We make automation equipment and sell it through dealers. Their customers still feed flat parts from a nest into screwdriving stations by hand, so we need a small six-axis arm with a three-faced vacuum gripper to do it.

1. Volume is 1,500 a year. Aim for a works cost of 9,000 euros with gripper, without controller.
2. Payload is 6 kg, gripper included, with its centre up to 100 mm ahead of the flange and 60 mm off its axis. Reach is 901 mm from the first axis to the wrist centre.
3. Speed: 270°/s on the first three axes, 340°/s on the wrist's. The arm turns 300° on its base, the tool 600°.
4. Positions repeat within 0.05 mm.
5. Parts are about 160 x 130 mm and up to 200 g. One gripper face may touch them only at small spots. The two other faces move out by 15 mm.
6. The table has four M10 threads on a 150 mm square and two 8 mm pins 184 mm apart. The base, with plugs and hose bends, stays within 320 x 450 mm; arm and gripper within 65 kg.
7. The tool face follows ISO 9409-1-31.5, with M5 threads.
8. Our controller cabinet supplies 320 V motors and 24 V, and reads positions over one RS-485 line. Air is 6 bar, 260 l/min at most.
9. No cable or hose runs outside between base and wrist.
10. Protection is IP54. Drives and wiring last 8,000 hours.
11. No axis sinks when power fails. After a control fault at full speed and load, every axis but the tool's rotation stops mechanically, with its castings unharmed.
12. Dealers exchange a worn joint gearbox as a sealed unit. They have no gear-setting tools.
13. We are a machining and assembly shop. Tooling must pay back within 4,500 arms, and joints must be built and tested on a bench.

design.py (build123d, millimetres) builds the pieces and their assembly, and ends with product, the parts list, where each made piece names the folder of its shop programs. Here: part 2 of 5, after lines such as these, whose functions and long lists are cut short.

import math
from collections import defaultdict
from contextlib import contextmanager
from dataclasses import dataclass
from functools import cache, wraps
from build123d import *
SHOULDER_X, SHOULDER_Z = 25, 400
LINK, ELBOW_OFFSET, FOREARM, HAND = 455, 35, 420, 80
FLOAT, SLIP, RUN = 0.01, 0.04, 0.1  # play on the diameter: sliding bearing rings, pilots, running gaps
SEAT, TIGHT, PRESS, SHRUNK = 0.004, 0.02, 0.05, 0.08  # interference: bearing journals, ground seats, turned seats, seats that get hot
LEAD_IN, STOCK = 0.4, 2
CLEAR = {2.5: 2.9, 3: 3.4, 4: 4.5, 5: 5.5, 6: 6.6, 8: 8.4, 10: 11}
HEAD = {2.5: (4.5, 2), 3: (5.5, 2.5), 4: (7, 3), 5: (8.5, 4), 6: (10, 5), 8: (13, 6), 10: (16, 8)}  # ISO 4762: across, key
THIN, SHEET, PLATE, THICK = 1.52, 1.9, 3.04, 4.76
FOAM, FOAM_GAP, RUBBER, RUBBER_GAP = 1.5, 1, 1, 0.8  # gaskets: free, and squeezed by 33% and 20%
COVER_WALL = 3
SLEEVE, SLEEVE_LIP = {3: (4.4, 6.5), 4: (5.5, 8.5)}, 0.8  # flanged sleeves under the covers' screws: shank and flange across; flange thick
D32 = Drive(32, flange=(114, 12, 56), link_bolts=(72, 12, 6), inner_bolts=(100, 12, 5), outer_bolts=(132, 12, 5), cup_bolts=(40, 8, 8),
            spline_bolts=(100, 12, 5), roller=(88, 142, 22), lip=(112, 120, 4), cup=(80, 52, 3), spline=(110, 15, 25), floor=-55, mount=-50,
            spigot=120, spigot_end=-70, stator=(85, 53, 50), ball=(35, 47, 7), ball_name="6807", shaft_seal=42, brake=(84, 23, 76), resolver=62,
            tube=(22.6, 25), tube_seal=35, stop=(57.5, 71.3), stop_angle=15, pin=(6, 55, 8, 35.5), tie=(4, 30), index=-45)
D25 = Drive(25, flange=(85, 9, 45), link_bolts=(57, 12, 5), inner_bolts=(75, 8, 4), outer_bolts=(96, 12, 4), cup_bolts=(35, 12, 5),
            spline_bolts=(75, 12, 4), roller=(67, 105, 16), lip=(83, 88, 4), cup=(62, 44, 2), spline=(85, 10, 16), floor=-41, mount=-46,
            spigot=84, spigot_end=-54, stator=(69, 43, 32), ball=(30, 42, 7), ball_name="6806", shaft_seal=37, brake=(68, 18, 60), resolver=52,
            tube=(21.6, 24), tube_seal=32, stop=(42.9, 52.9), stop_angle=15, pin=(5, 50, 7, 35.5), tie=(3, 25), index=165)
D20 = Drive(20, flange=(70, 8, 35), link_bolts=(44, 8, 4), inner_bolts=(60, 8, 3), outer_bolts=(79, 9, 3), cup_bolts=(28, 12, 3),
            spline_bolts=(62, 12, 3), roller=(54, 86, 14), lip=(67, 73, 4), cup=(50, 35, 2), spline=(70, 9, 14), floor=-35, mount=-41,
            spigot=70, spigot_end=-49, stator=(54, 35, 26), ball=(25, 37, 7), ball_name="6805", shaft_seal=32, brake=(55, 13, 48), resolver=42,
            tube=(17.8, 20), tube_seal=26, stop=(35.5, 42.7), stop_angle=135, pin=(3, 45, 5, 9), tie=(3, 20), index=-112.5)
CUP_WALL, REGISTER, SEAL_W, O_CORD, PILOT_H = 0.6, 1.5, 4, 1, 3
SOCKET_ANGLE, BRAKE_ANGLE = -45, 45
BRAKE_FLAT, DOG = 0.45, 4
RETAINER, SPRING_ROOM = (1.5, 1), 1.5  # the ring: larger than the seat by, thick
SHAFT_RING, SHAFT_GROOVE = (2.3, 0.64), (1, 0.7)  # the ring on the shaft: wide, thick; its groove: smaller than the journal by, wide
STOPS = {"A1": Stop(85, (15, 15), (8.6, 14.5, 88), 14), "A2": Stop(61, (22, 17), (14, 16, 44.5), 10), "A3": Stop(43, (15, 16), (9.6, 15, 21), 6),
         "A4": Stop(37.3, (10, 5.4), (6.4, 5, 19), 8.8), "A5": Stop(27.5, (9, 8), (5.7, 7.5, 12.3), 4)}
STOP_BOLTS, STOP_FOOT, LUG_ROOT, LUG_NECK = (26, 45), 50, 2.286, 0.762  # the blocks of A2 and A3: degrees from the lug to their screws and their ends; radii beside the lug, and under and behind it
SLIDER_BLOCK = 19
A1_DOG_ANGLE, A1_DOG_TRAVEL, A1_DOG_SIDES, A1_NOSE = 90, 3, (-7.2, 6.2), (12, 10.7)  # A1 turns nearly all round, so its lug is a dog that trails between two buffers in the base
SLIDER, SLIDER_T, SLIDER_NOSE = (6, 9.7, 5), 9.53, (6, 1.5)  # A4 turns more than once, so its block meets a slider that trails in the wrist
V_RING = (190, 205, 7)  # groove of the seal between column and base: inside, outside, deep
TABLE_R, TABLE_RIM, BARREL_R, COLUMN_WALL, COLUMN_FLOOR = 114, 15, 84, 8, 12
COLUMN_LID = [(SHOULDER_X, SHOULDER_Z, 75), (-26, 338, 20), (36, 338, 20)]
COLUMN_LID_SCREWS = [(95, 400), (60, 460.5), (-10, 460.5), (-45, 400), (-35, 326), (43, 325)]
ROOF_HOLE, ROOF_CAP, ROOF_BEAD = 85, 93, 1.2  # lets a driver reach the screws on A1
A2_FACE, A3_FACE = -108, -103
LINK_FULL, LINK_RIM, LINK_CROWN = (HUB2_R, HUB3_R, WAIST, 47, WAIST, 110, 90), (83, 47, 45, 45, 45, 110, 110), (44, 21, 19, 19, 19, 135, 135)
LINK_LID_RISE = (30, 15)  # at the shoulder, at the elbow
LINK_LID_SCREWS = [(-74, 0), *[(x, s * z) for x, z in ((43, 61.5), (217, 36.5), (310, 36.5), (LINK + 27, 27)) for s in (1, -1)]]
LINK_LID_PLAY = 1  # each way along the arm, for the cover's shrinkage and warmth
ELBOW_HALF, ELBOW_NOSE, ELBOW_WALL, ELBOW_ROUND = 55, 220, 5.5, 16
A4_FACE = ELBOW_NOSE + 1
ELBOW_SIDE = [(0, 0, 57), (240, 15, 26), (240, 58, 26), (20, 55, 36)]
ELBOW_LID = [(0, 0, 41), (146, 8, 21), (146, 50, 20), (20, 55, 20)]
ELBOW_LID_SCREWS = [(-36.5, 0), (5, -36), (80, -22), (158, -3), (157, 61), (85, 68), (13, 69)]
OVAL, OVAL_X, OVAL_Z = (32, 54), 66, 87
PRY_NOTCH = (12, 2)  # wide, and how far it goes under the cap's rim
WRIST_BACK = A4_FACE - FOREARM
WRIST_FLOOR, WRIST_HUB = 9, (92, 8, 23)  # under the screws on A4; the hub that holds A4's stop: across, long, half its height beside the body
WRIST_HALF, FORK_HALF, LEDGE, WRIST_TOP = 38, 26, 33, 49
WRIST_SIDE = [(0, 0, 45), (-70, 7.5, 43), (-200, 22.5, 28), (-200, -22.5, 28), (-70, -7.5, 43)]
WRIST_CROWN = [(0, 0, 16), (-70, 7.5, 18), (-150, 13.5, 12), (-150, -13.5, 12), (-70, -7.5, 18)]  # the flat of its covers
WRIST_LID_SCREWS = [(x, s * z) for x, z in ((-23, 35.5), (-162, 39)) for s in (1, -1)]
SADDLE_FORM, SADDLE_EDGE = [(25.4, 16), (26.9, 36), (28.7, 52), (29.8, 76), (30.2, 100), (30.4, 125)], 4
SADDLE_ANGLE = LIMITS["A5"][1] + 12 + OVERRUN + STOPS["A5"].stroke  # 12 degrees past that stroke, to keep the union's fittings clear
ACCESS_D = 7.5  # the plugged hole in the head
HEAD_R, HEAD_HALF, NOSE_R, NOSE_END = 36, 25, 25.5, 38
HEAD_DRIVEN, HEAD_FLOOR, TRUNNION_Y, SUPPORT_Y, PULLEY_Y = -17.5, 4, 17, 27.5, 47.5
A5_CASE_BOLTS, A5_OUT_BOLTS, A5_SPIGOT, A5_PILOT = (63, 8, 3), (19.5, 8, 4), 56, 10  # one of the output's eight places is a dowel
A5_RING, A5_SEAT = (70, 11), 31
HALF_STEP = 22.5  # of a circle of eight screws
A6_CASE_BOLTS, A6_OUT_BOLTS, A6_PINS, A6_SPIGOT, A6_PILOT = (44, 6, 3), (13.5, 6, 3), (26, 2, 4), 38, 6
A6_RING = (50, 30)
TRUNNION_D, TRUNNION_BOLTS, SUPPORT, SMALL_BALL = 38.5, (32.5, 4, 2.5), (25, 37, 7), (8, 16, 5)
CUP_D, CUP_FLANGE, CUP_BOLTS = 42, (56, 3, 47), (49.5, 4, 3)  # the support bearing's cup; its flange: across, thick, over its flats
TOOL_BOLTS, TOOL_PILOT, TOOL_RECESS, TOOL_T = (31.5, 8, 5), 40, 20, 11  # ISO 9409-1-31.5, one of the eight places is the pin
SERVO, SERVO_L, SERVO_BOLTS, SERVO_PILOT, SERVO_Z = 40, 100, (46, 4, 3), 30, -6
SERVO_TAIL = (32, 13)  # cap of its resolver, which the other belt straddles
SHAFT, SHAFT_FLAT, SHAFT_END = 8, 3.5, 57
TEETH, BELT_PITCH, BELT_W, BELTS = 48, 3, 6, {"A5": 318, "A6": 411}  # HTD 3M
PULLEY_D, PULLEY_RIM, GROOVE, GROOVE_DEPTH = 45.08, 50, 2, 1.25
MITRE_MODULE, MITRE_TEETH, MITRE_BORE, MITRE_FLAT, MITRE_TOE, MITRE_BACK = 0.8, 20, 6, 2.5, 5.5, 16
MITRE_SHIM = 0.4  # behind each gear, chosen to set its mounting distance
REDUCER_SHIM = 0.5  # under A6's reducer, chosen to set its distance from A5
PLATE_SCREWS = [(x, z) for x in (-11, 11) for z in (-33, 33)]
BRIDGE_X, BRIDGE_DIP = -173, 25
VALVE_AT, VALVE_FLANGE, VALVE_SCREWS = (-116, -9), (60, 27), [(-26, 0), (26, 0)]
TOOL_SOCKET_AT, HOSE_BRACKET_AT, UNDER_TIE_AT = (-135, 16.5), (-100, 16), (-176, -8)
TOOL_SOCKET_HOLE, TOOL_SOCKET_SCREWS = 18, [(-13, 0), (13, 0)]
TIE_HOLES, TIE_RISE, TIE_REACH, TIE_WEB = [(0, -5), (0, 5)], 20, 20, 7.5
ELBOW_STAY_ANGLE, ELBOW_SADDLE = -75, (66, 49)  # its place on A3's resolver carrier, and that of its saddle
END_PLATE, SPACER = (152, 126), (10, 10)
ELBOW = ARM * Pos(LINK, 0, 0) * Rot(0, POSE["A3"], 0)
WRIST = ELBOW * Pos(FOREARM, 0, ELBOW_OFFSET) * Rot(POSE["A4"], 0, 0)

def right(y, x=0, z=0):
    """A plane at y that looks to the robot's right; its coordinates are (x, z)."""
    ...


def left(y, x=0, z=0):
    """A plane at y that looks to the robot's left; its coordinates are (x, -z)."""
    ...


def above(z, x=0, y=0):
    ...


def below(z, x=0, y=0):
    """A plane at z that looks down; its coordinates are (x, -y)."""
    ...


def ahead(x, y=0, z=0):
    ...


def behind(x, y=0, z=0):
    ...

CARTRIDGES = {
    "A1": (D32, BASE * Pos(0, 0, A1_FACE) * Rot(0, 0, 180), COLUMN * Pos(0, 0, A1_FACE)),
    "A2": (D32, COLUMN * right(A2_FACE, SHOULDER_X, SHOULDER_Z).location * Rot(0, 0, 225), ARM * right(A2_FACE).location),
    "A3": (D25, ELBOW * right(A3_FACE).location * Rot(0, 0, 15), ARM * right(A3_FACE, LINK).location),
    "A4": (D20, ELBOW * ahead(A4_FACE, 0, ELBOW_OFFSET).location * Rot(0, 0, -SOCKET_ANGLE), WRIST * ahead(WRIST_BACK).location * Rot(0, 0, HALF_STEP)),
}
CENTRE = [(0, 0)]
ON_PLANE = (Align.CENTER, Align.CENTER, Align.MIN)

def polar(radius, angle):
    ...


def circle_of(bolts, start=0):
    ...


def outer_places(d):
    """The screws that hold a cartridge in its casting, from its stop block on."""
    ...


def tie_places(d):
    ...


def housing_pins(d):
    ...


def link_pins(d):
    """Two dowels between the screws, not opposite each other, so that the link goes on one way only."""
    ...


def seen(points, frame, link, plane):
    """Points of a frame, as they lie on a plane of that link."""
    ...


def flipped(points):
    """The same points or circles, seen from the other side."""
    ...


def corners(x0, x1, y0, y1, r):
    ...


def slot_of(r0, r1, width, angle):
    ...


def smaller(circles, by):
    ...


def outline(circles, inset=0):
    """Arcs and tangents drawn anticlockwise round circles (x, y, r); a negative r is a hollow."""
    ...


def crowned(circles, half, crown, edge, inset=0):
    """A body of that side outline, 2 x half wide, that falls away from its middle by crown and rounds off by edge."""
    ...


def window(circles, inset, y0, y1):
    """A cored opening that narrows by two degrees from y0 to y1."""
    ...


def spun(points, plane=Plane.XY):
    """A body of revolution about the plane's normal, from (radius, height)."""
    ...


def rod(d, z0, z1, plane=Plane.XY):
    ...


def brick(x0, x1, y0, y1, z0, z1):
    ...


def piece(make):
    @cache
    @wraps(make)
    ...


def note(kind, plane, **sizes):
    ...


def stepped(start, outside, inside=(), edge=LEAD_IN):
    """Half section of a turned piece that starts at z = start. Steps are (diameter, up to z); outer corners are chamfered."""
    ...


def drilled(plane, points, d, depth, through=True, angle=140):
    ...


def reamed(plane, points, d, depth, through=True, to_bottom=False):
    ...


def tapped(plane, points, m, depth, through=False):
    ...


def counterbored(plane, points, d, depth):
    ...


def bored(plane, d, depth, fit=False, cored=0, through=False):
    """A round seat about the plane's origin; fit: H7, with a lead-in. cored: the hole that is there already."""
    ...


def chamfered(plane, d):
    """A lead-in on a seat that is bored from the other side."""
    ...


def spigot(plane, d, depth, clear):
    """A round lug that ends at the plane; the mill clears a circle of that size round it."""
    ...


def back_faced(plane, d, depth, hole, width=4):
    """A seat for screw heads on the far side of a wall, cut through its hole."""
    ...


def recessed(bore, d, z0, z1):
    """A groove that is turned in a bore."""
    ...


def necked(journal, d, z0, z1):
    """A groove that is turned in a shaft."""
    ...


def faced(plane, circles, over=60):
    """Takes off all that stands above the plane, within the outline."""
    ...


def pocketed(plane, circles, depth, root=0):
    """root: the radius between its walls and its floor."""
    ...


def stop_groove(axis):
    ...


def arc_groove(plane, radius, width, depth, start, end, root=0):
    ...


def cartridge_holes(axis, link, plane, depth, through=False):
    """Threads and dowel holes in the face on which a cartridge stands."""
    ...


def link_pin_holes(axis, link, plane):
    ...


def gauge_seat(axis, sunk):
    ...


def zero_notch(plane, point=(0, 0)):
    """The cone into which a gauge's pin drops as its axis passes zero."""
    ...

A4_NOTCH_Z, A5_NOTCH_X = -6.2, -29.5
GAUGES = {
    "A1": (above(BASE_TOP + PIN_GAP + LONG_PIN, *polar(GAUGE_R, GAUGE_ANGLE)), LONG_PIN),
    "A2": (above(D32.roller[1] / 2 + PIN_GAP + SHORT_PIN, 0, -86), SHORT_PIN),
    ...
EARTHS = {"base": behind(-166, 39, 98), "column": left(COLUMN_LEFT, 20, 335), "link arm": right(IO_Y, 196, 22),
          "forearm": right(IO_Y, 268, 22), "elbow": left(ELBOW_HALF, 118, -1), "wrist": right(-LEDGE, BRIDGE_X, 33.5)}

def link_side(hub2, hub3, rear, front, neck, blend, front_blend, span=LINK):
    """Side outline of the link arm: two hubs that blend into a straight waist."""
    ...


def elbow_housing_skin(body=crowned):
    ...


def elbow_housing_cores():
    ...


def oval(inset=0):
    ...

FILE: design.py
@piece
def make_elbow_housing():
    side, nose, deck = right(A3_FACE - D25.mount), ahead(ELBOW_NOSE, 0, ELBOW_OFFSET), ahead(A4_FACE + D20.mount, 0, ELBOW_OFFSET)
    with BuildPart() as elbow:
        add(elbow_housing_skin())
        add(elbow_housing_cores(), mode=Mode.SUBTRACT)
        faced(left(ELBOW_HALF), flipped(ELBOW_SIDE))
        tapped(left(ELBOW_HALF), flipped(ELBOW_LID_SCREWS), 3, 10)
        faced(side, corners(-55, 55, -55, 55, 54))
        bored(side, D25.spigot, 15, fit=True, cored=D25.spigot - 7, through=True)
        cartridge_holes("A3", ELBOW, side, 10.2)
        faced(nose, corners(-60, 60, -56, 56, 5))
        bored(nose, D20.roller[1] + 2, ELBOW_NOSE - deck.origin.X, cored=D20.spigot - 2 * STOCK)
        bored(deck, D20.spigot, 18, fit=True, cored=D20.spigot - 2 * STOCK, through=True)
        cartridge_holes("A4", ELBOW, deck, 9)
        pocketed(above(OVAL_Z + 4, OVAL_X), oval(-0.3), 4)
        pocketed(above(OVAL_Z, OVAL_X), oval(3), 7)
        pocketed(above(OVAL_Z + 5, OVAL_X - OVAL[0] / 2), corners(-11, 2, -PRY_NOTCH[0] / 2, PRY_NOTCH[0] / 2, 3.5), 5 + PRY_NOTCH[1])
        tapped(EARTHS["elbow"], CENTRE, 4, 10, through=True)
        gauge_seat("A4", 6)
    return elbow.part


@cache
def saddle():
    """All that the head sweeps between the cheeks."""
    with BuildPart() as room:
        with BuildSketch() as half:
            with BuildLine():
                side = Spline(*[(along, r) for r, along in SADDLE_FORM])
                Polyline(side @ 1, ((side @ 1).X, 0), ((side @ 0).X, 0), side @ 0)
            make_face()
        horn = Solid.revolve(half.face(), 180, Axis.X)
        section = horn.clean().faces().filter_by(Plane.XY)[0]
        add(Rot(0, -SADDLE_ANGLE, 0) * Solid.revolve(section, 2 * SADDLE_ANGLE, Axis.Y))
        add([Rot(turn, 0, 0) * Rot(0, -SADDLE_ANGLE, 0) * horn for turn in (0, 180)])
    return room.part


@cache
def wrist_body_skin(body=crowned):
    across, long, _ = WRIST_HUB
    with BuildPart() as cast:
        add(body(WRIST_SIDE, WRIST_HALF + STOCK, 1.5, 1.8))
        add(spun([(0, -8), (across / 2, -8), (across / 2, long + STOCK), (0, long + STOCK + 1.5)], ahead(WRIST_BACK)))  # under the covers
    return cast.part


def forked(body):
    """The body with its saddle, rounded off all along its edge, and the room for the head's drum."""
    with BuildPart() as fork:
        add(body)
        add(saddle(), mode=Mode.SUBTRACT)
        fillet([edge for edge in fork.edges(Select.LAST) if all(shape.shell().distance_to(edge @ 0.5) < 0.01 for shape in (body, saddle()))], SADDLE_EDGE)
        add(rod(2 * HEAD_R + 3, -FORK_HALF, FORK_HALF, left(0)), mode=Mode.SUBTRACT)
    return fork.part


@cache
def wrist_body_cores():
    hole, nose, rear = D20.flange[2] / 2 - STOCK, [(-71, 22, 6), (-83.5, 33.5, -5), (-96, 38.5, 6)], WRIST_BACK + WRIST_FLOOR + STOCK
    with BuildPart() as room:
        add(crowned([(rear + 6, -38.5, 6), *flipped(nose), *nose, (rear + 6, 38.5, 6)], LEDGE - 9, 0.5, 0.7))
        for side in (1, -1):
            add(window([(rear + 8, -23, 6), (-73, -19, 10), (-73, 19, 10), (rear + 8, 23, 6)], 0, side * 18, side * (WRIST_HALF + 20)))
        add(spun([(0, -16), (hole, -16), (hole, 24), (0, 27)], behind(WRIST_BACK)))
    return room.part


def servo_x(axis):
    """Where a wrist motor stands, from the length of its belt."""
    return -math.sqrt(((BELTS[axis] - TEETH * BELT_PITCH) / 2) ** 2 - SERVO_Z ** 2)


@piece
def make_wrist_body():
    rear, (across, long, high) = behind(WRIST_BACK), WRIST_HUB
    with BuildPart() as wrist:
        add(forked(wrist_body_skin()))
        add(wrist_body_cores(), mode=Mode.SUBTRACT)
        for axis, side in (("A5", right(-WRIST_HALF)), ("A6", left(WRIST_HALF))):
            proud = across / 2 - WRIST_HALF + 1
            for reach in ((WRIST_BACK + long, 56, -58, 58), (WRIST_BACK - 20, -170, high, 60), (WRIST_BACK - 20, -170, -60, -high)):
                pocketed(side.offset(proud), corners(*reach, 10), proud)
            pocketed(side, corners(servo_x(axis) - 18, servo_x(axis) + 18, -38.5, 38.5, 5), WRIST_HALF - LEDGE)
            pocketed(side, corners(BRIDGE_X - 6, BRIDGE_X + 6, -39.5, 39.5, 3.5), WRIST_HALF - LEDGE)
            tapped(side, WRIST_LID_SCREWS, 3, 6.5)
            tapped(side.offset(LEDGE - WRIST_HALF), [(servo_x(axis) + x, z) for x, z in PLATE_SCREWS], 3, 8)
        tapped(left(LEDGE, BRIDGE_X), [(0, z) for _, z in PLATE_SCREWS[:2]], 3, 10, through=True)
        tapped(EARTHS["wrist"], CENTRE, 4, 10, through=True)
        bored(right(-WRIST_HALF), A5_RING[0] + 1, WRIST_HALF - A5_SEAT)
        bored(right(-A5_SEAT), A5_SPIGOT, 8, fit=True, through=True)
        tapped(right(-A5_SEAT), circle_of(A5_CASE_BOLTS, HALF_STEP), 3, 8, through=True)
        bored(right(FORK_HALF - STOCK), CUP_D, 17, fit=True, through=True)  # in line with the reducer's seat, from the same side
        chamfered(left(WRIST_HALF), CUP_D)
        tapped(left(WRIST_HALF), circle_of(CUP_BOLTS, 45), 3, 8)
        reamed(left(WRIST_HALF, STOPS["A5"].radius), CENTRE, 2 * STOPS["A5"].lug - TIGHT, 14)
        faced(rear, corners(-48, 48, -54, 54, 3))
        bored(rear, D20.flange[2], WRIST_FLOOR + 4, fit=True, cored=D20.flange[2] - 2 * STOCK, through=True)
        back_faced(rear, D20.link_bolts[0] + 8, WRIST_FLOOR, D20.flange[2], 5)
        drilled(rear, circle_of(D20.link_bolts, HALF_STEP), CLEAR[4], WRIST_FLOOR + STOCK + 1)
        link_pin_holes("A4", WRIST, rear)
        stop_groove("A4")
        for (x, y), (wide, deep) in ((VALVE_AT, VALVE_FLANGE), (TOOL_SOCKET_AT, (33, 22)), (HOSE_BRACKET_AT, (18, 22))):
            pocketed(above(WRIST_TOP + 3, x, y), corners(-wide / 2 - 0.5, wide / 2 + 0.5, -deep / 2 - 0.8, deep / 2 + (12 if y > 0 else 0.5), 3.5), 3)
        pocketed(above(WRIST_TOP, *VALVE_AT), corners(-21, 21, -11, 11, 3.5), 8)
        tapped(above(WRIST_TOP, *VALVE_AT), VALVE_SCREWS[:1], 3, 7.5, through=True)
        tapped(above(WRIST_TOP, *VALVE_AT), VALVE_SCREWS[1:], 3, 6.5)
        tapped(above(WRIST_TOP, *HOSE_BRACKET_AT), TIE_HOLES, 3, 7, through=True)
        bored(above(WRIST_TOP, *TOOL_SOCKET_AT), TOOL_SOCKET_HOLE, 8)
        tapped(above(WRIST_TOP, *TOOL_SOCKET_AT), TOOL_SOCKET_SCREWS, 3, 6, through=True)
        pocketed(below(-WRIST_TOP - 3, UNDER_TIE_AT[0]), corners(-9.5, 9.5, 1, 44, 3.5), 3)
        tapped(below(-WRIST_TOP, *UNDER_TIE_AT), [(y, x) for x, y in TIE_HOLES], 3, 6, through=True)
        gauge_seat("A5", WRIST_HALF - GAUGES["A5"][0].origin.Y)
    return wrist.part


@cache
def wrist_head_skin():
    half = HEAD_HALF + STOCK
    with BuildPart() as cast:
        with BuildSketch():
            with BuildLine():
                ThreePointArc((1.5 - HEAD_R, -half), (-HEAD_R, 0), (1.5 - HEAD_R, half))
                Polyline((1.5 - HEAD_R, half), (0, half), (0, -half), (1.5 - HEAD_R, -half))
            make_face()
        revolve(axis=Axis.Y)
        add(rod(2 * NOSE_R, 0, NOSE_END + 6, ahead(0)))
        add(spun([(0, 0), (10.8, 0), (12, 30), (0, 30)], left(0)), mode=Mode.SUBTRACT)
    return cast.part


@cache
def wrist_head_cores():
    return spun([(0, -20), (7, -20), (8.5, 0), (8.5, 24), (0, 26)], ahead(NOSE_END))


SIGHT_HOLE = behind(1.5 - HEAD_R)  # shows the marking on the mitre gears, and lets grease in


@piece
def make_wrist_head():
    disc, nose = corners(-38, 46, -38, 38, 37), ahead(NOSE_END - REDUCER_SHIM)
    with BuildPart() as head:
        add(wrist_head_skin())
        add(wrist_head_cores(), mode=Mode.SUBTRACT)
        faced(right(-HEAD_HALF), disc)
        bored(right(-HEAD_HALF), A5_SPIGOT + 1, HEAD_HALF + HEAD_DRIVEN)
        faced(left(HEAD_HALF), disc)
        bored(left(HEAD_HALF), TRUNNION_D, HEAD_HALF - TRUNNION_Y, fit=True, cored=20)
        bored(left(TRUNNION_Y), 27, TRUNNION_Y - HEAD_DRIVEN - HEAD_FLOOR)
        reamed(left(HEAD_DRIVEN + HEAD_FLOOR), CENTRE, A5_PILOT, HEAD_FLOOR)
        reamed(right(HEAD_DRIVEN), circle_of(A5_OUT_BOLTS)[:1], 4, HEAD_FLOOR)
        drilled(left(HEAD_DRIVEN + HEAD_FLOOR), circle_of(A5_OUT_BOLTS)[1:], CLEAR[4], HEAD_FLOOR)
        stop_groove("A5")
        zero_notch(left(HEAD_HALF, A5_NOTCH_X))
        tapped(left(TRUNNION_Y), circle_of(TRUNNION_BOLTS, 45), 2.5, 5)
        faced(nose, corners(-27, 27, -27, 27, 26))
        bored(nose, A6_SPIGOT, 4.5 - REDUCER_SHIM, fit=True)
        bored(nose.offset(REDUCER_SHIM - 4.5), 21, 27)
        tapped(nose, circle_of(A6_CASE_BOLTS, 30), 3, 5.8 - REDUCER_SHIM)
        counterbored(SIGHT_HOLE.offset(2), CENTRE, ACCESS_D + 1.5, 2)
        drilled(SIGHT_HOLE, CENTRE, ACCESS_D, 22)
    return head.part


# ================================================================ moulded covers and their gaskets
# Each lies on z = 0: outline, screws, thread, rise at x = 0, rise at x = LINK, outline of its flat.
LIDS = {
    "column": (flipped(COLUMN_LID), flipped(COLUMN_LID_SCREWS), 4, 20, 20, smaller(flipped(COLUMN_LID), 13)),
    "link": (link_side(*LINK_RIM), LINK_LID_SCREWS, 4, *LINK_LID_RISE, link_side(*LINK_CROWN)),
    "elbow": (flipped(ELBOW_LID), flipped(ELBOW_LID_SCREWS), 3, 17, 17, smaller(flipped(ELBOW_LID), 11)),
    "wrist": (smaller(WRIST_SIDE, 3), WRIST_LID_SCREWS, 3, 22.5, 22.5, WRIST_CROWN),
}
LID_PLAY = defaultdict(int, link=LINK_LID_PLAY)
ROUND_WELLS = ("link", "wrist")  # the others' screws stand in flutes at the rim
LID_GATES = {"column": 2, "link": 0, "elbow": 6, "wrist": 2}  # the screw beside which each is gated, under its rim


def dome(lid, wall=0):
    """The outside of a cover, or with wall the room under it. Both start a little below the rim."""
    rim, _, _, near, far, flat = LIDS[lid]
    sections = []
    for t in (0, 0.2, 0.4, 0.6, 0.8, 1):
        lift, share = t * (1.9 - 0.9 * t), 0.15 * t + 0.85 * t ** 3
        z0, z1 = ((rise - wall + 1 + wall / 3) * lift - 1 - wall / 3 for rise in (near, far))
        circles = [[a + share * (b - a) for a, b in zip(low, high)] for low, high in zip(rim, flat)]
        sections.append(Plane((0, 0, z0), (LINK, 0, z1 - z0), (z0 - z1, 0, LINK)) * outline(circles, wall * (1 - share / 2)))
    body = Solid.make_loft(sections)
    return body.cut(cross_wall(WRIST_BACK - 40, WRIST_BACK + wall, 3)) if lid == "wrist" else body  # it ends square at the seam of A4


def cross_wall(x0, x1, draft):
    """A slab across a cover, with so many degrees of draft on both sides."""
    lean = math.tan(math.radians(draft))
    section = Wire.make_polygon([(x + side * lean * z, -60, z) for x, side, z in ((x0, -1, -5), (x1, 1, -5), (x1, 1, 30), (x0, -1, 30))])
    return Solid.extrude(Face(section), (0, 120, 0))


def to_rim(lid, screw):
    return outline(LIDS[lid][0]).closest_points(Vector(screw))[0] - screw


def outward(lid, screw):
    """The angle from a screw to the nearest side."""
    out = to_rim(lid, screw)
    return math.degrees(math.atan2(out.Y, out.X))


def flutes(lid, beside, floor):
    """Round each screw's head, and out through the nearest side."""
    _, screws, m, *_ = LIDS[lid]
    wide = SLEEVE[m][1] + 2 * (beside + LID_PLAY[lid])
    return [Solid.make_loft([above(z, *screw) * outline(slot_of(0, 14, wide + draft, outward(lid, screw))) for z, draft in ((floor, 0), (40, 1.8))], ruled=True) for screw in screws]


def lid_wells(lid):
    (_, screws, m, *_), play = LIDS[lid], LID_PLAY[lid]
    shank, flange = SLEEVE[m]

    def pins(*levels):
        pin = Solid.make_loft([above(z) * (outline(slot_of(-play, play, d, 0)) if play else Wire.make_circle(d / 2)) for z, d in levels], ruled=True)
        return [Pos(*screw) * pin for screw in screws]
    wells = pins((COVER_WALL, flange + 0.4), (40, flange + 1.4)) if lid in ROUND_WELLS else flutes(lid, 0.3, COVER_WALL)
    return [well.fuse(hole) for well, hole in zip(wells, pins((-2 * FOAM_GAP, shank + 0.3), (COVER_WALL + 1, shank + 0.5)))]


def lid_room(lid):
    room = dome(lid, COVER_WALL).cut(*flutes(lid, 2.3, -5))
    if lid == "wrist":  # its end arches over the hub, and a rib before that lies on the gasket
        across, long, _ = WRIST_HUB
        arch = rod(across + 1, -5, long - 2, ahead(WRIST_BACK, 0, -WRIST_HALF - FOAM_GAP)) & dome(lid)
        return Compound(room.fuse(arch).cut(cross_wall(WRIST_BACK + long + 0.6, WRIST_BACK + long + 2.2, 1.2)).solids())
    return room


def gate_land(lid):
    """The frame at the inner edge of a cover's gate; X runs outward."""
    _, screws, m, *_ = LIDS[lid]
    screw = screws[LID_GATES[lid]]
    return Pos(*screw) * Rot(0, 0, outward(lid, screw)) * Pos(max(SLEEVE[m][0] / 2 + 0.5, to_rim(lid, screw).length - 2.5), 0)


@piece
def make_cover(lid):
    with BuildPart() as cover:
        add(dome(lid))
        split(bisect_by=Plane.XY)
        add(lid_room(lid), mode=Mode.SUBTRACT)
        add(lid_wells(lid), mode=Mode.SUBTRACT)
    return cover.part


@piece
def make_gasket(lid):
    circles, screws, m, *_ = LIDS[lid]
    shank, flange = SLEEVE[m]
    with BuildPart() as gasket:
        with BuildSketch():
            add(Face(outline(circles)))
            add(Face(outline(circles, 6.5 if lid in ROUND_WELLS else 9)), mode=Mode.SUBTRACT)
            add([Pos(*screw) * Face(outline(slot_of(0, 8, flange + 5, outward(lid, screw)))) for screw in screws])
            if lid == "wrist":
                with Locations((WRIST_BACK, 0)):
                    Rectangle(2 * WRIST_HUB[1] + 10, 100)
                    Rectangle(2 * WRIST_HUB[1] + 0.4, 2 * WRIST_HUB[2] + 1, mode=Mode.SUBTRACT)
                    Rectangle(40, 100, align=(Align.MAX, Align.CENTER), mode=Mode.SUBTRACT)
            add(Face(outline(circles, 0.3)), mode=Mode.INTERSECT)
            with Locations(*screws):
                Circle(shank / 2, mode=Mode.SUBTRACT)
            with Locations(gate_land(lid) * Pos(4, 0)):  # room for what is left of the cover's gate
                Rectangle(10, flange + 1, mode=Mode.SUBTRACT)
        extrude(amount=FOAM)
    return gasket.part


@piece
def make_sleeve(m):
    """Takes the screw's force into the casting, and sets the gasket's squeeze; its flange holds the cover against the gasket alone, at 5 MPa."""
    grip = FOAM_GAP + COVER_WALL
    with BuildPart() as sleeve:
        revolve(stepped(0, [(SLEEVE[m][0], grip), (SLEEVE[m][1], grip + SLEEVE_LIP)], [(m + 0.2, grip + SLEEVE_LIP)], 0), Axis.Z)
    return sleeve.part


def cap_shape(levels):
    return Solid.make_loft([above(z) * outline(oval(inset)) for z, inset in levels], ruled=True)


CAP_LID, CAP_SKIRT, CAP_ROOM = [(0, 0), (2, 0.6)], [(-7, 3.3), (-5.5, 2.5), (-4.7, 3.05), (0, 2.85)], [(-8, 4.5), (0, 4.7)]  # height, inset


@piece
def make_service_cap():
    with BuildPart() as cap:
        add(cap_shape(CAP_LID))
        add(cap_shape(CAP_SKIRT))  # its bead snaps under the wall
        add(cap_shape(CAP_ROOM), mode=Mode.SUBTRACT)
    return cap.part


def barrel(grown=0):
    """The crowned barrel of the column, about the axis of A2; the origin is on the axis of A1."""
    arc = [(SHOULDER_X, y, -BARREL_R - grown + crown) for y, crown in ((-70, 2.9), (0, 0), (70, 4))]
    section = Wire([Edge.make_three_point_arc(*arc), *Wire.make_polygon([arc[2], (SHOULDER_X, 70, 0), (SHOULDER_X, -70, 0), arc[0]], close=False).edges()])
    return Solid.revolve(Face(section), 360, Axis((SHOULDER_X, 0, 0), (0, 1, 0)))


@piece
def make_roof_cap():
    """Its bead snaps under the column's wall, and is led in by two steps."""
    top, under = BARREL_R + 10, COLUMN_WALL + 0.5
    steep = brick(-ROOF_CAP, -30, -ROOF_CAP, ROOF_CAP, 0, top)  # here the wall falls away too fast for a bead
    with BuildPart() as cap:
        add(rod(ROOF_HOLE + 0.4, 40, top))
        for out, long in ((ROOF_BEAD, 1.5), (0.7, 2.5)):
            add((rod(ROOF_HOLE + 2 * out, 0, top) & barrel(-under)).cut(barrel(-under - long), steep))
        add([rod(ROOF_HOLE - 4.6, 0, top), barrel(-under - 3.5)], mode=Mode.SUBTRACT)
        add(rod(ROOF_CAP, 0, top).cut(barrel()))
        add(barrel(2.5), mode=Mode.INTERSECT)
    return cap.part


@piece
def make_access_plug():
    with BuildPart() as plug:
        revolve(stepped(-6, [(ACCESS_D + 2 * PRESS, 0), (ACCESS_D + 1.3, 1)], [(0, -5), (ACCESS_D - 2, 1)], 0.3), Axis.Z)
    return plug.part


@piece
def make_v_ring():
    """As it sits, stretched by 7% onto its seat; z = 0 is the column's underside, and the lip presses on the base."""
    r, top = V_RING[0] / 2 - 0.4, V_RING[2]
    with BuildPart() as seal:
        with BuildSketch(Plane.XZ):
            Polygon((r, top), (r, 1.4), (r + 6, -1.15), (r + 6.5, -0.4), (r + 1.6, 2.2), (r + 4, 3), (r + 4, top), align=None)
        revolve(axis=Axis.Z)
    return seal.part


# ================================================================ hard stops
@piece
def make_buffer(axis):
    """About its joint's axis, with the lug that it touches on +X."""
    stop = STOPS[axis]
    wide, high, length = stop.buffer
    middle = CenterArc((0, 0), stop.radius, 0, stop.end(wide))
    with BuildPart() as buffer:
        with BuildSketch() as shape:
            SlotArc(middle, wide)
            Rectangle(4 * stop.radius, 2 * stop.lug, mode=Mode.SUBTRACT)
            Rectangle(4 * stop.radius, wide, align=(Align.CENTER, Align.MAX), mode=Mode.SUBTRACT)
        extrude(amount=high / 2, both=True)
        note("profile", above(high / 2), rim=shape.wire(), depth=high)
    return buffer.part


@piece
def make_stop_dog():
    """It slides in the base's groove, and its nose in the column's, whose ends push it against a buffer and whose roof keeps it down."""
    stop = STOPS["A1"]
    high = stop.groove[1]
    with BuildPart() as dog:
        add(brick(*A1_DOG_SIDES, -stop.lug, stop.lug, 0, high))
        spigot(above(high + A1_NOSE[1]), *A1_NOSE, 2 * stop.lug + 6)
    return dog.part


@piece
def make_stop_block(axis):
    """An arc on the output bearing's outer ring, under four of its screws; its lug reaches in over the flange.
    A full hit loads the lug's root to 850 MPa on A2 and 1250 on A3; hardened to 48 HRC, it yields at 1400."""
    d, stop = CARTRIDGES[axis][0], STOPS[axis]
    (inner, outer), m = d.stop, d.outer_bolts[2]
    foot, neck, top = d.flange[1] - 0.5, d.flange[1] + 0.5, d.flange[1] + stop.buffer[1]
    near, far = stop.radius - stop.groove[0] / 2 + 0.8, math.sqrt((stop.radius + stop.groove[0] / 2 - 0.4) ** 2 - (stop.lug + 1) ** 2)
    back, half = polar(inner, STOP_FOOT)[0], polar(outer, STOP_FOOT)[1]
    bolts, pins = (seen(places, Rot(0, 0, -d.stop_angle), Pos(), Plane.XY) for places in (outer_places(d)[:4], housing_pins(d)))
    with BuildPart() as block:
        add(brick(back, outer, -half, half, 0, top))
        arc_groove(below(0), inner - 12, 24, neck, -STOP_FOOT - 2, STOP_FOOT + 2, LUG_NECK)
        arc_groove(below(0), outer + 10.9, 22, neck, -STOP_FOOT - 2, STOP_FOOT + 2)
        reamed(below(0), pins, d.pin[0], foot)
        for side in (1, -1):
            pocketed(above(top), corners(back - 10, outer + 10, *sorted((side * stop.lug, side * (half + 10))), 7), top - foot, LUG_ROOT)
        for x0, x1 in ((back - 12, near), (far, far + 16)):
            pocketed(above(top), corners(x0, x1, -stop.lug - 10, stop.lug + 10, 7), top - (foot if x0 == far else neck - 1), LUG_NECK)
        drilled(above(foot), bolts, m + 0.3, foot)
        counterbored(above(foot), bolts, HEAD[m][0] + 0.3, m)
    return block.part


@piece
def make_slider_block():
    """Stands on the outer ring of A4's bearing, under one of its screws."""
    (inner, outer), length = D20.stop, SLIDER_BLOCK
    high, pins = D20.flange[1] - 0.6, seen(housing_pins(D20), Rot(0, 0, -D20.stop_angle), Pos(), Plane.XY)
    with BuildPart() as block:
        add(brick(inner, outer, -length / 2, length / 2, 0, high))
        pocketed(above(high), corners(inner - 4, outer + 4, -3, 3, 2.5), 3.4)
        drilled(above(high - 3.4), [(D20.outer_bolts[0] / 2, 0)], CLEAR[3], high - 3.4)
        reamed(above(high), pins, D20.pin[0], high)
    return block.part


@piece
def make_stop_slider():
    radius = STOPS["A4"].radius
    middle = CenterArc((0, -radius), radius, 90 - SLIDER[0], 2 * SLIDER[0])
    with BuildPart() as slider:
        with BuildSketch():
            SlotArc(middle, SLIDER[1])
        extrude(amount=SLIDER[2])
        spigot(above(SLIDER_T, 0, SLIDER_NOSE[1]), SLIDER_NOSE[0], SLIDER_T - SLIDER[2], 26)
    return slider.part


# ================================================================ joint cartridges: made pieces
@piece
def make_drive_housing(d):
    with BuildPart() as housing:
        outside = [(d.body, d.spigot_end), (d.spigot - (RUN if d is D32 else 2 * SLIP), d.mount), (d.roller[1], d.roller_foot)]
        inside = [(d.stator[0], d.stator_top), (d.stator[0] - 5, d.wall_end), (d.ball[1] + FLOAT, d.front_ball + d.ball[2]), (d.shaft_seal - 1.5, d.floor - SEAL_W),
                  (d.shaft_seal, d.floor), (d.spline[0], d.roller_foot - REGISTER - 0.8 * O_CORD), (d.lip[1] + 1, d.roller_foot)]
        revolve(stepped(d.body_end, outside, inside), Axis.Z)
        recessed(d.ball[1], d.ball[1] + RETAINER[0], d.front_ball - RETAINER[1] - RUN, d.front_ball)
        tapped(above(d.roller_foot), tie_places(d), d.tie[0], d.tie[1] - d.roller[2] + 1.2)
        drilled(above(d.roller_foot), outer_places(d), CLEAR[d.outer_bolts[2]], d.roller_foot - d.mount)
        reamed(above(d.roller_foot), housing_pins(d), d.pin[0] - TIGHT, d.roller_foot - d.mount)  # the dowels are tight here alone
        tapped(above(d.floor), circle_of(d.spline_bolts), d.spline_bolts[2], d.spline[2] - d.spline[1] + 1.3)
        tapped(below(d.body_end), circle_of(d.shield_bolts), 3, 6.5)
        pocketed(below(d.body_end), slot_of(d.stator[0] / 2 - 6, d.body / 2 + 2, 21, -SOCKET_ANGLE), 15)
    return housing.part


@piece
def make_end_shield(d):
    with BuildPart() as shield:
        revolve(stepped(d.shield_end, [(d.body, d.body_end), (d.stator[0] - 2 * SLIP, d.shield_top)],
                        [(d.ball[1] - 4, d.rear_ball - SPRING_ROOM), (d.ball[1] + FLOAT, d.shield_top)]), Axis.Z)
        drilled(below(d.shield_end), circle_of(d.shield_bolts), CLEAR[3], d.body_end - d.shield_end)
        tapped(below(d.shield_end), circle_of(d.brake_bolts, -BRAKE_ANGLE), 3, d.shield_top - d.shield_end, through=True)
    return shield.part


def carrier_seat(d, angle=0):
    """Where a bracket or stay stands on the back of a cartridge."""
    return Plane(below(d.back).location * Rot(0, 0, angle) * Pos(d.brake[2] / 2 - 0.5, 0))

@piece
def make_resolver_carrier(d):
    with BuildPart() as carrier:
        revolve(stepped(d.back, [(d.brake[0], d.brake_end)],
                        [(d.resolver, d.back + 8), (d.resolver - 3, d.brake_end - 2), (d.resolver, d.brake_end)]), Axis.Z)
        drilled(below(d.back), circle_of(d.brake_bolts, -BRAKE_ANGLE), CLEAR[3], d.brake_end - d.back)
        for angle in {D32: (0,), D25: (0, ELBOW_STAY_ANGLE), D20: ()}[d]:
            tapped(carrier_seat(d, angle), TIE_HOLES, 3, 6)
    return carrier.part


@piece
def make_rotor_shaft(d):
    """Its bore is ground true to its journals. With its magnets on it is balanced to G2.5, at its collar and at their rear end ring."""
    journal, groove = d.ball[0], d.front_ball + d.ball[2]
    with BuildPart() as shaft:
        outside = [(d.hub_seat, d.back + 8), (d.brake_seat, d.rear_ball), (journal + SEAT, d.rear_ball + d.ball[2]), (journal + 3, d.stator_top - 5),
                   (journal + 7, d.stator_top), (journal + 3, d.front_ball), (journal + SEAT, d.floor + 1), (d.hub_seat, d.floor + d.spline[1])]
        revolve(stepped(d.back, outside, [(d.tube[1] + 1, d.floor + d.spline[1])], 0.3), Axis.Z)
        necked(journal, journal - SHAFT_GROOVE[0], groove, groove + SHAFT_GROOVE[1])
        pocketed(ahead(d.brake_seat / 2), corners(-12, 12, d.back - 4, d.rear_ball - 0.3, 3.5), BRAKE_FLAT)  # drives the brake's hub
        pocketed(ahead(journal / 2, 0, d.floor + d.spline[1]), slot_of(-DOG / 2, DOG, DOG, 90), (journal - d.tube[1]) / 2)  # drives the generator's dog
    return shaft.part


@piece
def make_output_flange(d):
    across, thick, pilot = d.flange
    with BuildPart() as flange:
        foot = d.roller_top - REGISTER
        revolve(stepped(foot, [(d.roller[0] - SLIP, d.roller_top), (across, 0), (pilot - SLIP, PILOT_H)],
                        [(d.cup[1], d.roller_top), (d.tube[1] + RUN, d.roller_top + 2), (d.tube[1] + 1, PILOT_H)]), Axis.Z)
        m = d.inner_bolts[2]
        drilled(above(0), circle_of(d.inner_bolts, 15), CLEAR[m], thick)
        counterbored(above(0), circle_of(d.inner_bolts, 15), HEAD[m][0] + 1, m + 1)
        tapped(above(0), circle_of(d.link_bolts), d.link_bolts[2], -foot, through=True)
        reamed(above(0), link_pins(d), d.link_pin[0], d.link_pin[1] / 2, through=False)
        drilled(above(PILOT_H), circle_of(d.cup_bolts), CLEAR[d.cup_bolts[2]], thick + PILOT_H)
        if d is D20:
            zero_notch(ahead(0, 0, A4_NOTCH_Z).rotated((0, 0, d.index)).offset(across / 2))
    return flange.part


@piece
def make_clamp_ring(d):
    """Its hub sticks in the cup's bore until the screws come."""
    with BuildPart() as ring:
        top = d.diaphragm + 2
        revolve(stepped(d.clamp_end, [(d.cup[1] - 1, d.diaphragm), (d.tube[1] + 2.6 + 2 * PRESS, top)], [(d.tube[1] + 0.6, top)], 0.6), Axis.Z)
        tapped(above(d.diaphragm), circle_of(d.cup_bolts), d.cup_bolts[2], d.diaphragm - d.clamp_end, through=True)
    return ring.part


def seal_track(d):
    """From where on the hardened cable tube is ground for its seal."""
    return d.floor + d.spline[1] - 2


@piece
def make_cable_tube(d):
    bore, across = d.tube
    with BuildPart() as tube:
        outside = [(across - 0.4, seal_track(d)), (across, d.roller_top + 2), (across + 1 + PRESS, PILOT_H), (across - 0.4, d.tube_top)]
        revolve(stepped(d.tube_end, outside, [(bore, d.tube_top)]), Axis.Z)
    return tube.part


# ================================================================ joint cartridges: bought parts
def sockets(d):
    """Mouth and plug size of each socket, before they are turned to SOCKET_ANGLE."""
    return {"stator": (ahead(d.body / 2 - 1, -5, d.stator_end + 4.5), (6.9, 6.9, 6)),
            "thermistor": (ahead(d.body / 2 - 1, 6, d.stator_end + 4.5), (3.75, 4.2, 3)),
            "brake": (ahead(d.brake[0] / 2 + 5, 0, d.brake_end + 6), (7.3, 5.7, 5)),
            "resolver": (ahead(d.resolver / 2 - 1.5, 0, d.back - 4), (10, 4.2, 3))}


def socket(plane, plug, length):
    """A plug's housing behind its mouth."""
    w, h = plug[0] / 2 + 0.1, plug[1] / 2 + 0.1
    add(plane * brick(-w - 0.9, w + 0.9, -h - 0.9, h + 1.9, -length, 0))
    add(plane * brick(-w, w, -h, h, -plug[2], 0), mode=Mode.SUBTRACT)


@piece
def make_ring(bore, across, z0, z1):
    with BuildPart() as ring:
        revolve(stepped(z0, [(across, z1)], [(bore, z1)], 0.3), Axis.Z)
    return ring.part


@piece
def make_race(bearing, inner):
    bore, across, width = bearing
    parting, play = bore + 0.32 * (across - bore), 0 if inner else RUN
    with BuildPart() as race:
        if not inner:
            add(rod(across, 0, width))
        add([rod(parting + play, 0, width), rod((bore + across) / 2 + play, width / 3 - play, 2 * width / 3 + play)], mode=Mode.ADD if inner else Mode.SUBTRACT)
        add(rod(bore, 0, width), mode=Mode.SUBTRACT)
    return race.part


@piece
def make_retaining_ring(seat):
    with BuildPart() as ring:
        with BuildSketch():
            Circle((seat + RETAINER[0]) / 2)
            Circle((seat - 3.5) / 2, mode=Mode.SUBTRACT)
            Rectangle(seat, 4 * RETAINER[0], align=(Align.MIN, Align.CENTER), mode=Mode.SUBTRACT)
        extrude(amount=-RETAINER[1])
    return ring.part


@piece
def make_shaft_ring(journal):
    """Takes the wave generator's thrust as the axis slows down."""
    (wide, thick), groove = SHAFT_RING, journal - SHAFT_GROOVE[0]
    with BuildPart() as ring:
        with BuildSketch():
            Circle(groove / 2 + wide)
            Circle(groove / 2, mode=Mode.SUBTRACT)
            Rectangle(journal, wide, align=(Align.MIN, Align.CENTER), mode=Mode.SUBTRACT)
        extrude(amount=thick)
    return ring.part


@piece
def make_wave_spring(bore, across, thick):
    rise = SPRING_ROOM + 0.2 - thick
    rims = [Edge.make_spline([(*polar(d / 2, a), rise * math.sin(math.radians(1.5 * a)) ** 2) for a in range(0, 360, 15)], periodic=True) for d in (bore, across)]
    with BuildPart() as spring:
        add(Solid.extrude(Face.make_surface_from_curves(*rims), (0, 0, thick)))
    return spring.part


@piece
def make_lip_seal(bore, across, width):
    """Its lip and its open side, which face the grease, are at z = 0."""
    r, big, mid = bore / 2, across / 2, (bore + across) / 4
    with BuildPart() as seal:
        with BuildSketch(Plane.XZ):
            Polygon((r, 0.6), (r + 0.5, 0), (mid - 0.3, 0), (mid - 0.3, width - 1.2), (mid + 0.4, width - 1.2), (mid + 0.4, 0), (big, 0), (big, width),
                    (r + 0.5, width), (r, 1.6), align=None)
        revolve(axis=Axis.Z)
    return seal.part


@piece
def make_end_bush(d):
    """Caps an end of the cable tube, which is z = 0, with a bell mouth."""
    bore, grip, rim = d.tube[0] / 2 - RUN, d.tube[1] / 2 - 0.2 - 2 * TIGHT, d.tube[1] / 2 + 3
    with BuildPart() as bush:
        with BuildSketch(Plane.XZ) as section:
            Polygon((bore, 0), (grip, 0), (grip, -3), (grip + 1, -3), (grip + 1, 0), (rim, 0), (rim, 4), (bore, 4), align=None)
            fillet(section.vertices().sort_by_distance((bore, 4))[0], 3)
            fillet(section.vertices().sort_by_distance((rim, 4))[0], 1)
        revolve(axis=Axis.Z)
    return bush.part


@piece
def make_o_ring(bore):
    with BuildPart() as ring:
        Torus((bore + O_CORD) / 2, O_CORD / 2)
    return ring.part


@piece
def make_stator(d):
    across, bore, _ = d.stator
    with BuildPart() as stator:
        revolve(stepped(d.stator_end, [(across + SHRUNK, d.stator_top)], [(bore + 4, d.stator_end + 5), (bore, d.stator_top - 5), (bore + 4, d.stator_top)]), Axis.Z)
        socket(*sockets(d)["stator"], 10)
        socket(*sockets(d)["thermistor"], 10)
    return stator.part


@piece
def make_brake(d):
    hub = d.ball[0] + 3.5
    with BuildPart() as brake:
        outside = [(d.resolver - SLIP, d.brake_end), (d.brake[0], d.shield_end), (d.ball[1] - 4 - SLIP, d.shield_end + REGISTER)]
        inside = [(hub + 1, d.shield_end - 5.2), (d.brake[2] - 6, d.shield_end - 1.8), (hub + 1, d.shield_end + REGISTER)]
        revolve(stepped(d.brake_end - REGISTER, outside, inside), Axis.Z)
        drilled(above(d.shield_end), circle_of(d.brake_bolts, BRAKE_ANGLE - SOCKET_ANGLE), CLEAR[3], d.brake[1])
        socket(*sockets(d)["brake"], 7)
    return brake.part


@piece
def make_brake_disc(d):
    hub, top = d.ball[0] + 3.5, d.rear_ball
    with BuildPart() as disc:
        revolve(stepped(d.shield_end - 9, [(hub, d.shield_end - 5), (d.brake[2] - 7, d.shield_end - 2), (hub, top)], [(d.brake_seat - TIGHT - FLOAT, top)], 0.3), Axis.Z)
        add(brick(d.brake_seat / 2 - BRAKE_FLAT, d.ball[0] / 2 + 0.5, -4.5, 4.5, d.shield_end - 8.5, top - 0.5))
    return disc.part


@piece
def make_resolver(d):
    with BuildPart() as resolver:
        revolve(stepped(d.back, [(d.resolver + SHRUNK, d.back + 8)], [(d.ball[0] + 6, d.back + 8)], 0.3), Axis.Z)
        socket(*sockets(d)["resolver"], 3.6)
    return resolver.part


@piece
def make_flexspline(d):
    across, boss, _ = d.cup
    with BuildPart() as cup:
        outside = [(across + 1, d.floor + d.spline[1]), (across, d.diaphragm + CUP_WALL), (boss - SLIP, d.roller_top)]
        revolve(stepped(d.floor + 1, outside, [(across - 2 * CUP_WALL, d.diaphragm), (d.tube[1] + 2.6, d.roller_top)], 0.2), Axis.Z)
        drilled(above(d.roller_top), circle_of(d.cup_bolts), CLEAR[d.cup_bolts[2]], d.roller_top - d.diaphragm)
    return cup.part


@piece
def make_wave_generator(d):
    low, top, across = d.floor + 1, d.floor + d.spline[1], d.cup[0] - 2 * CUP_WALL - RUN
    with BuildPart() as cam:
        revolve(stepped(low, [(across, top), (d.tube_seal + 3, top + SEAL_W)], [(d.ball[0] - 1, top), (d.tube_seal, top + SEAL_W)], 0.2), Axis.Z)
        add(rod(DOG - RUN, d.tube[1] / 2 + 0.5, d.ball[0] / 2, ahead(0, 0, top - DOG / 2)))
        for z in (low, top - 1.5):  # the gap between the rings of its flexible ball bearing
            with BuildSketch(Plane.XY.offset(z)):
                Circle(across / 2 - 1.5)
                Circle(0.4 * across, mode=Mode.SUBTRACT)
            extrude(amount=1.5, mode=Mode.SUBTRACT)
    return cam.part


@piece
def make_circular_spline(d):
    top = d.floor + d.spline[1]
    with BuildPart() as spline:
        revolve(stepped(d.floor, [(d.spline[0] - SLIP, top)], [(d.cup[0] + 1 + RUN, top)]), Axis.Z)
        drilled(above(top), circle_of(d.spline_bolts), CLEAR[d.spline_bolts[2]], d.spline[1])
    return spline.part


@piece
def make_roller_outer(d):
    with BuildPart() as ring:
        revolve(stepped(d.roller_foot - REGISTER, [(d.lip[1] + 1 - SLIP, d.roller_foot), (d.roller[1], d.roller_top)],
                        [(d.lip[0] + RUN, d.roller_top - d.lip[2]), (d.lip[1], d.roller_top)], 0.2), Axis.Z)
        drilled(above(d.roller_top), outer_places(d), CLEAR[d.outer_bolts[2]], d.roller[2])
        drilled(above(d.roller_top), tie_places(d), CLEAR[d.tie[0]], d.roller[2])
        reamed(above(d.roller_top), housing_pins(d), d.pin[0], d.roller[2])
        if d is not D20:
            drilled(above(d.roller_top), [polar(d.roller[1] / 2 + 0.8, d.index)], 3, d.roller[2])  # zeroing notch
    return ring.part


@piece
def make_roller_inner(d):
    with BuildPart() as ring:
        revolve(stepped(d.roller_foot, [(d.lip[0], d.roller_top)], [(d.roller[0], d.roller_top)], 0.3), Axis.Z)
        tapped(above(d.roller_top), circle_of(d.inner_bolts, 15), d.inner_bolts[2], 2.4 * d.inner_bolts[2] + 1)
    return ring.part


# ================================================================ wrist drives
SERVO_FACE = LEDGE + SPACER[1]
SERVO_SOCKETS = {"power": (-51, (9.9, 6.9, 6)), "resolver": (-67, (12, 5, 4.5))}  # along the motor, plug


def servo_socket(name, hand):
    """The plug lies flat, 1 mm over the case."""
    along, plug = SERVO_SOCKETS[name]
    return Plane((8, hand * (SERVO / 2 + 0.9 + plug[1] / 2), along), (0, 0, hand), (-1, 0, 0))


@piece
def make_servo(hand):
    with BuildPart() as motor:
        with BuildSketch() as frame:
            Rectangle(SERVO, SERVO)
            chamfer(frame.vertices(), 3)
        extrude(amount=SERVO_TAIL[1] - SERVO_L)
        add(rod(SERVO_TAIL[0], -SERVO_L, -1))
        Cylinder((SERVO_PILOT - RUN) / 2, 2.5, align=ON_PLANE)
        add(spun([(0, 3 - SERVO_L), (4.05, 3 - SERVO_L), (4.05, -42), (10.3, -42), (10.3, -10), (4.05, -10), (4.05, 3), (0, 3)]), mode=Mode.SUBTRACT)
        tapped(above(0), circle_of(SERVO_BOLTS, 45), 3, 7)
        for name, (_, plug) in SERVO_SOCKETS.items():
            socket(servo_socket(name, hand), plug, 9)
    return motor.part


@piece
def make_servo_rotor():
    end = SHAFT_END - SERVO_FACE
    with BuildPart() as rotor:
        revolve(stepped(3.1 - SERVO_L, [(SHAFT, -41.9), (20, -10.1), (SHAFT, end)]), Axis.Z)
        add(brick(SHAFT_FLAT, 6, -5, 5, end - 8, end), mode=Mode.SUBTRACT)
    return rotor.part


PULLEY_END, BELT_Z = SHAFT_END - PULLEY_Y, 5
PULLEY_SCREW = ahead(PULLEY_D / 2, 0, BELT_Z)


@piece
def make_pulley(flanged):
    root, rim = PULLEY_D / 2 - GROOVE_DEPTH + GROOVE / 2, PULLEY_RIM if flanged else PULLEY_D - 3
    with BuildPart() as pulley:
        revolve(stepped(0, [(10.4, 0.7), (rim, 1.5), (PULLEY_D, PULLEY_END - 1), (rim, PULLEY_END)], [(SHAFT, PULLEY_END)], 0.2), Axis.Z)
        with BuildSketch(above(1.5)):
            with PolarLocations(root + 1, TEETH):
                SlotCenterToCenter(2, GROOVE)
        extrude(amount=PULLEY_END - 2.5, mode=Mode.SUBTRACT)
        tapped(PULLEY_SCREW, CENTRE, 3, PULLEY_D / 2 - 3, through=True)
    return pulley.part


@piece
def make_belt(axis):
    wheels = [(0, 0, PULLEY_D / 2), (servo_x(axis), SERVO_Z, PULLEY_D / 2)]
    with BuildPart() as belt:
        with BuildSketch():
            add(Face(outline(wheels, -1.3)))
            add(Face(outline(wheels)), mode=Mode.SUBTRACT)
        extrude(amount=BELT_W / 2, both=True)
    return belt.part


@piece
def make_motor_plate():
    with BuildPart() as plate:
        with BuildSketch():
            RectangleRounded(SERVO + 1, 75, 3)
            with Locations((0, SERVO_Z)):
                Circle(SERVO_PILOT / 2 + 0.1, mode=Mode.SUBTRACT)
                with Locations(*circle_of(SERVO_BOLTS, 45)):
                    Circle(CLEAR[3] / 2, mode=Mode.SUBTRACT)
            with Locations(*PLATE_SCREWS):
                SlotCenterToCenter(3, CLEAR[3], mode=Mode.SUBTRACT)
        extrude(amount=PLATE)
    return plate.part


# The A5 unit: z = 0 on the fork's seat, output toward +Z. Its ring holds a flat size 17 set (cup 43, circular spline 60), its spigot the crossed rollers.
A5_OUT = A5_SEAT + HEAD_DRIVEN


@piece
def make_a5_case():
    with BuildPart() as case:
        revolve(stepped(A5_SEAT - PULLEY_Y + 0.5, [(A5_SPIGOT, -A5_RING[1]), (A5_RING[0], 0), (A5_SPIGOT - SLIP, A5_OUT - 1)],
                        [(10 + RUN, -10), (43 + RUN, 2.5), (38 + RUN, A5_OUT - 1)]), Axis.Z)
        drilled(above(0), circle_of(A5_CASE_BOLTS, HALF_STEP), CLEAR[3], A5_RING[1])
    return case.part


@piece
def make_a5_output():
    with BuildPart() as output:
        revolve(stepped(-9.5, [(43, 2.4), (38, A5_OUT), (A5_PILOT - SLIP, A5_OUT + 3)], [(42, 1.8), (0, A5_OUT + 3)], 0.2), Axis.Z)
        reamed(above(A5_OUT), circle_of(A5_OUT_BOLTS)[:1], 4, 6, through=False)
        tapped(above(A5_OUT), circle_of(A5_OUT_BOLTS)[1:], 4, 7.5)
    return output.part


@piece
def make_a5_input():
    end = A5_SEAT - SHAFT_END
    with BuildPart() as cam:
        revolve(stepped(end, [(SHAFT, A5_SEAT - PULLEY_Y), (10, -9.9), (42 - RUN, -4)], edge=0.3), Axis.Z)
        add(brick(SHAFT_FLAT, 6, -5, 5, end, end + 8), mode=Mode.SUBTRACT)
    return cam.part


# The A6 unit is the head's nose: z = 0 on the casting, output toward +Z. The circular spline of its size 14 set (cup 35.6, spline 50) is its case.
A6_OUT = HAND - TOOL_T - NOSE_END


@piece
def make_a6_case():
    with BuildPart() as case:
        revolve(stepped(-19, [(20, -4), (A6_SPIGOT - SLIP, 0), A6_RING], [(8 + RUN, -2), (35.6 + RUN, 21), (33 + RUN, A6_RING[1])]), Axis.Z)
        drilled(above(A6_RING[1]), circle_of(A6_CASE_BOLTS, 30), CLEAR[3], A6_RING[1])
        zero_notch(ahead(A6_RING[0] / 2, 0, A6_RING[1] - 2.5))
    return case.part


@piece
def make_reducer_shim():
    """Stays with its head, so that every reducer stands at the same distance from A5."""
    with BuildPart() as shim:
        revolve(stepped(-REDUCER_SHIM, [(A6_RING[0], 0)], [(A6_SPIGOT + RUN, 0)], 0.1), Axis.Z)
        drilled(above(0), circle_of(A6_CASE_BOLTS, 30), CLEAR[3], REDUCER_SHIM)
    return shim.part


@piece
def make_a6_output():
    with BuildPart() as output:
        revolve(stepped(-1.5, [(35.6, 20.9), (33, A6_OUT), (A6_PILOT - SLIP, A6_OUT + 3)], [(34.6, 20), (0, A6_OUT + 3)], 0.2), Axis.Z)
        tapped(above(A6_OUT), circle_of(A6_OUT_BOLTS), 3, 7.5)
        reamed(above(A6_OUT), circle_of(A6_PINS, HALF_STEP), A6_PINS[2], 6, through=False)
    return output.part


@piece
def make_a6_input():
    with BuildPart() as cam:
        revolve(stepped(MITRE_TOE - NOSE_END, [(MITRE_BORE - SLIP, MITRE_BACK - NOSE_END), (8, -1.9), (34.6 - RUN, 5)], edge=0.3), Axis.Z)
        add(brick(MITRE_FLAT, 5, -5, 5, MITRE_TOE - NOSE_END, MITRE_BACK - NOSE_END - 1), mode=Mode.SUBTRACT)
    return cam.part


MITRE_SCREW = ahead(6, 0, 12)


@piece
def make_mitre_gear():
    """Straight mitre gear; its pitch cone has its apex at the origin."""
    m, r = MITRE_MODULE, MITRE_MODULE * MITRE_TEETH / 2
    tip, root = m / math.sqrt(2), 1.5 * m / math.sqrt(2)
    toe = MITRE_TOE / (r + root)
    back_cone = Plane((r, 0, r), (0, 1, 0), (1, 0, 1))
    gap = [(-0.46 * m, 1.25 * m), (-0.88 * m, 0), (-1.46 * m, -1.3 * m), (1.46 * m, -1.3 * m), (0.88 * m, 0), (0.46 * m, 1.25 * m)]
    with BuildPart() as gear:
        with BuildSketch(Plane.XZ):
            Polygon((MITRE_BORE / 2, MITRE_TOE), (toe * (r - root), MITRE_TOE), (toe * (r + tip), toe * (r - tip)), (r + tip, r - tip), (r - root, r + root),
                    (6, r + root), (6, MITRE_BACK - MITRE_SHIM), (MITRE_BORE / 2, MITRE_BACK - MITRE_SHIM), align=None)
        revolve(axis=Axis.Z)
        space = Solid.make_loft([Wire.make_polygon([back_cone.from_local_coords(p) * f for p in gap]) for f in (0.55, 1.1)], ruled=True)
        add([Rot(0, 0, 360 * k / MITRE_TEETH) * space for k in range(MITRE_TEETH)], mode=Mode.SUBTRACT)
        add(brick(MITRE_FLAT, MITRE_BORE / 2 + 0.2, -2, 2, MITRE_TOE, MITRE_BACK - 2))
        tapped(MITRE_SCREW, CENTRE, 3, 3.6, through=True)
    return gear.part


@piece
def make_trunnion():
    seat, width = SMALL_BALL[1] + FLOAT, SMALL_BALL[2]
    with BuildPart() as trunnion:
        revolve(stepped(TRUNNION_Y, [(TRUNNION_D - SLIP, TRUNNION_Y + 4), (27.5, SUPPORT_Y - 0.5), (SUPPORT[0] - FLOAT, SUPPORT_Y + SUPPORT[2] + 1), (24, PULLEY_Y)],
                        [(seat, TRUNNION_Y + width), (seat - 3, PULLEY_Y - width - SPRING_ROOM), (seat, PULLEY_Y)], 0.3), Axis.Z)
        drilled(below(TRUNNION_Y), circle_of(TRUNNION_BOLTS, 45), CLEAR[2.5], 4)
    return trunnion.part


@piece
def make_bearing_cup():
    """Carries A5's support bearing, and slides off the trunnion with it; two threads in its flange jack it out of the fork."""
    across, thick, flats = CUP_FLANGE
    top = above(WRIST_HALF + thick)
    with BuildPart() as cup:
        revolve(stepped(SUPPORT_Y - 1.2, [(CUP_D - 2 * FLOAT, WRIST_HALF), (across, top.origin.Z)], [(SUPPORT[1] - 3, SUPPORT_Y), (SUPPORT[1] - TIGHT, top.origin.Z)], 0.3), Axis.Z)
        for side in (1, -1):
            pocketed(top, corners(*sorted((side * flats / 2, side * (flats / 2 + 12))), -22, 22, 5), thick + 0.5)
        drilled(top, circle_of(CUP_BOLTS, 45), CLEAR[3], thick)
        tapped(top, circle_of(CUP_BOLTS)[1::2], 3, thick, through=True)
    return cup.part


@piece
def make_bevel_shaft():
    with BuildPart() as shaft:
        revolve(stepped(MITRE_TOE, [(MITRE_BORE - SLIP, MITRE_BACK), (10, TRUNNION_Y), (SHAFT + SEAT, PULLEY_Y), (SHAFT - TIGHT, SHAFT_END)], edge=0.3), Axis.Z)
        pocketed(ahead(SHAFT_FLAT + 1), corners(-9, 9, SHAFT_END - 8, SHAFT_END + 3, 3.5), 1)
        pocketed(ahead(MITRE_FLAT + 1), corners(-9, 9, MITRE_TOE - 3, MITRE_BACK - 1, 3.5), 1)
    return shaft.part


@piece
def make_tool_flange():
    """ISO 9409-1-31.5; z = 0 is the tool's face."""
    places, floor = circle_of(TOOL_BOLTS, 90), 4 - TOOL_T
    with BuildPart() as flange:
        revolve(stepped(-TOOL_T, [(37.5, 2.5 - TOOL_T), (TOOL_PILOT - TIGHT, 0)], [(A6_PILOT, floor), (TOOL_RECESS, 0)]), Axis.Z)
        tapped(above(0), places[1:], 5, TOOL_T, through=True)
        reamed(above(0), places[:1], 5, 5, through=False)
        drilled(above(floor), circle_of(A6_OUT_BOLTS), CLEAR[3], 4)
        reamed(below(-TOOL_T), flipped(circle_of(A6_PINS, HALF_STEP)), A6_PINS[2], 4.3, through=False)  # 18 N m put 55 MPa of shear on the dowels
        zero_notch(ahead(TOOL_PILOT / 2, 0, -6))  # faces the mark on the reducer's case
    return flange.part


# ================================================================ sheet metal and boards
def bent_strip(path, width):
    """A strip of THIN sheet along the path (x, z) of its underside, bent at an inner radius of one thickness."""
    way = [(Vector(b) - Vector(a)).normalized() for a, b in zip(path, path[1:])]
    lift = [Vector(-w.Y, w.X) * THIN for w in way]
    upper = [Vector(p) + n for p, n in zip(path, [lift[0], *(a + b for a, b in zip(lift, lift[1:])), lift[-1]])]
    section = Face(Wire.make_polygon([*path, *upper[::-1]]))
    for k, (a, b) in enumerate(zip(way, way[1:]), 1):
        up = a.cross(b).Z > 0
        for point, radius in ((Vector(path[k]), THIN * (1 + up)), (upper[k], THIN * (2 - up))):
            section = section.fillet_2d(radius, [section.vertices().sort_by_distance(point)[0]])
    note("strip", Plane.XY, path=path)
    return Plane.XZ.offset(-width / 2) * section


TIE_PATH = [(-4, 0), (TIE_WEB, 0), (TIE_WEB, TIE_RISE - THIN), (TIE_REACH + 8, TIE_RISE - THIN)]
BRIDGE_PATH = [(-37, 0), (-27, 0), (-27, -BRIDGE_DIP), (27, -BRIDGE_DIP), (27, 0), (37, 0)]


@piece
def make_cable_bracket():
    with BuildPart() as bracket:
        extrude(bent_strip(TIE_PATH, 18), 18, dir=(0, -1, 0))
        with BuildSketch():
            with Locations(*TIE_HOLES):
                Circle(CLEAR[3] / 2)
            with Locations((TIE_REACH, -9), (TIE_REACH, 9)):
                Rectangle(6, 10)
        extrude(amount=TIE_RISE, mode=Mode.SUBTRACT)
    return bracket.part
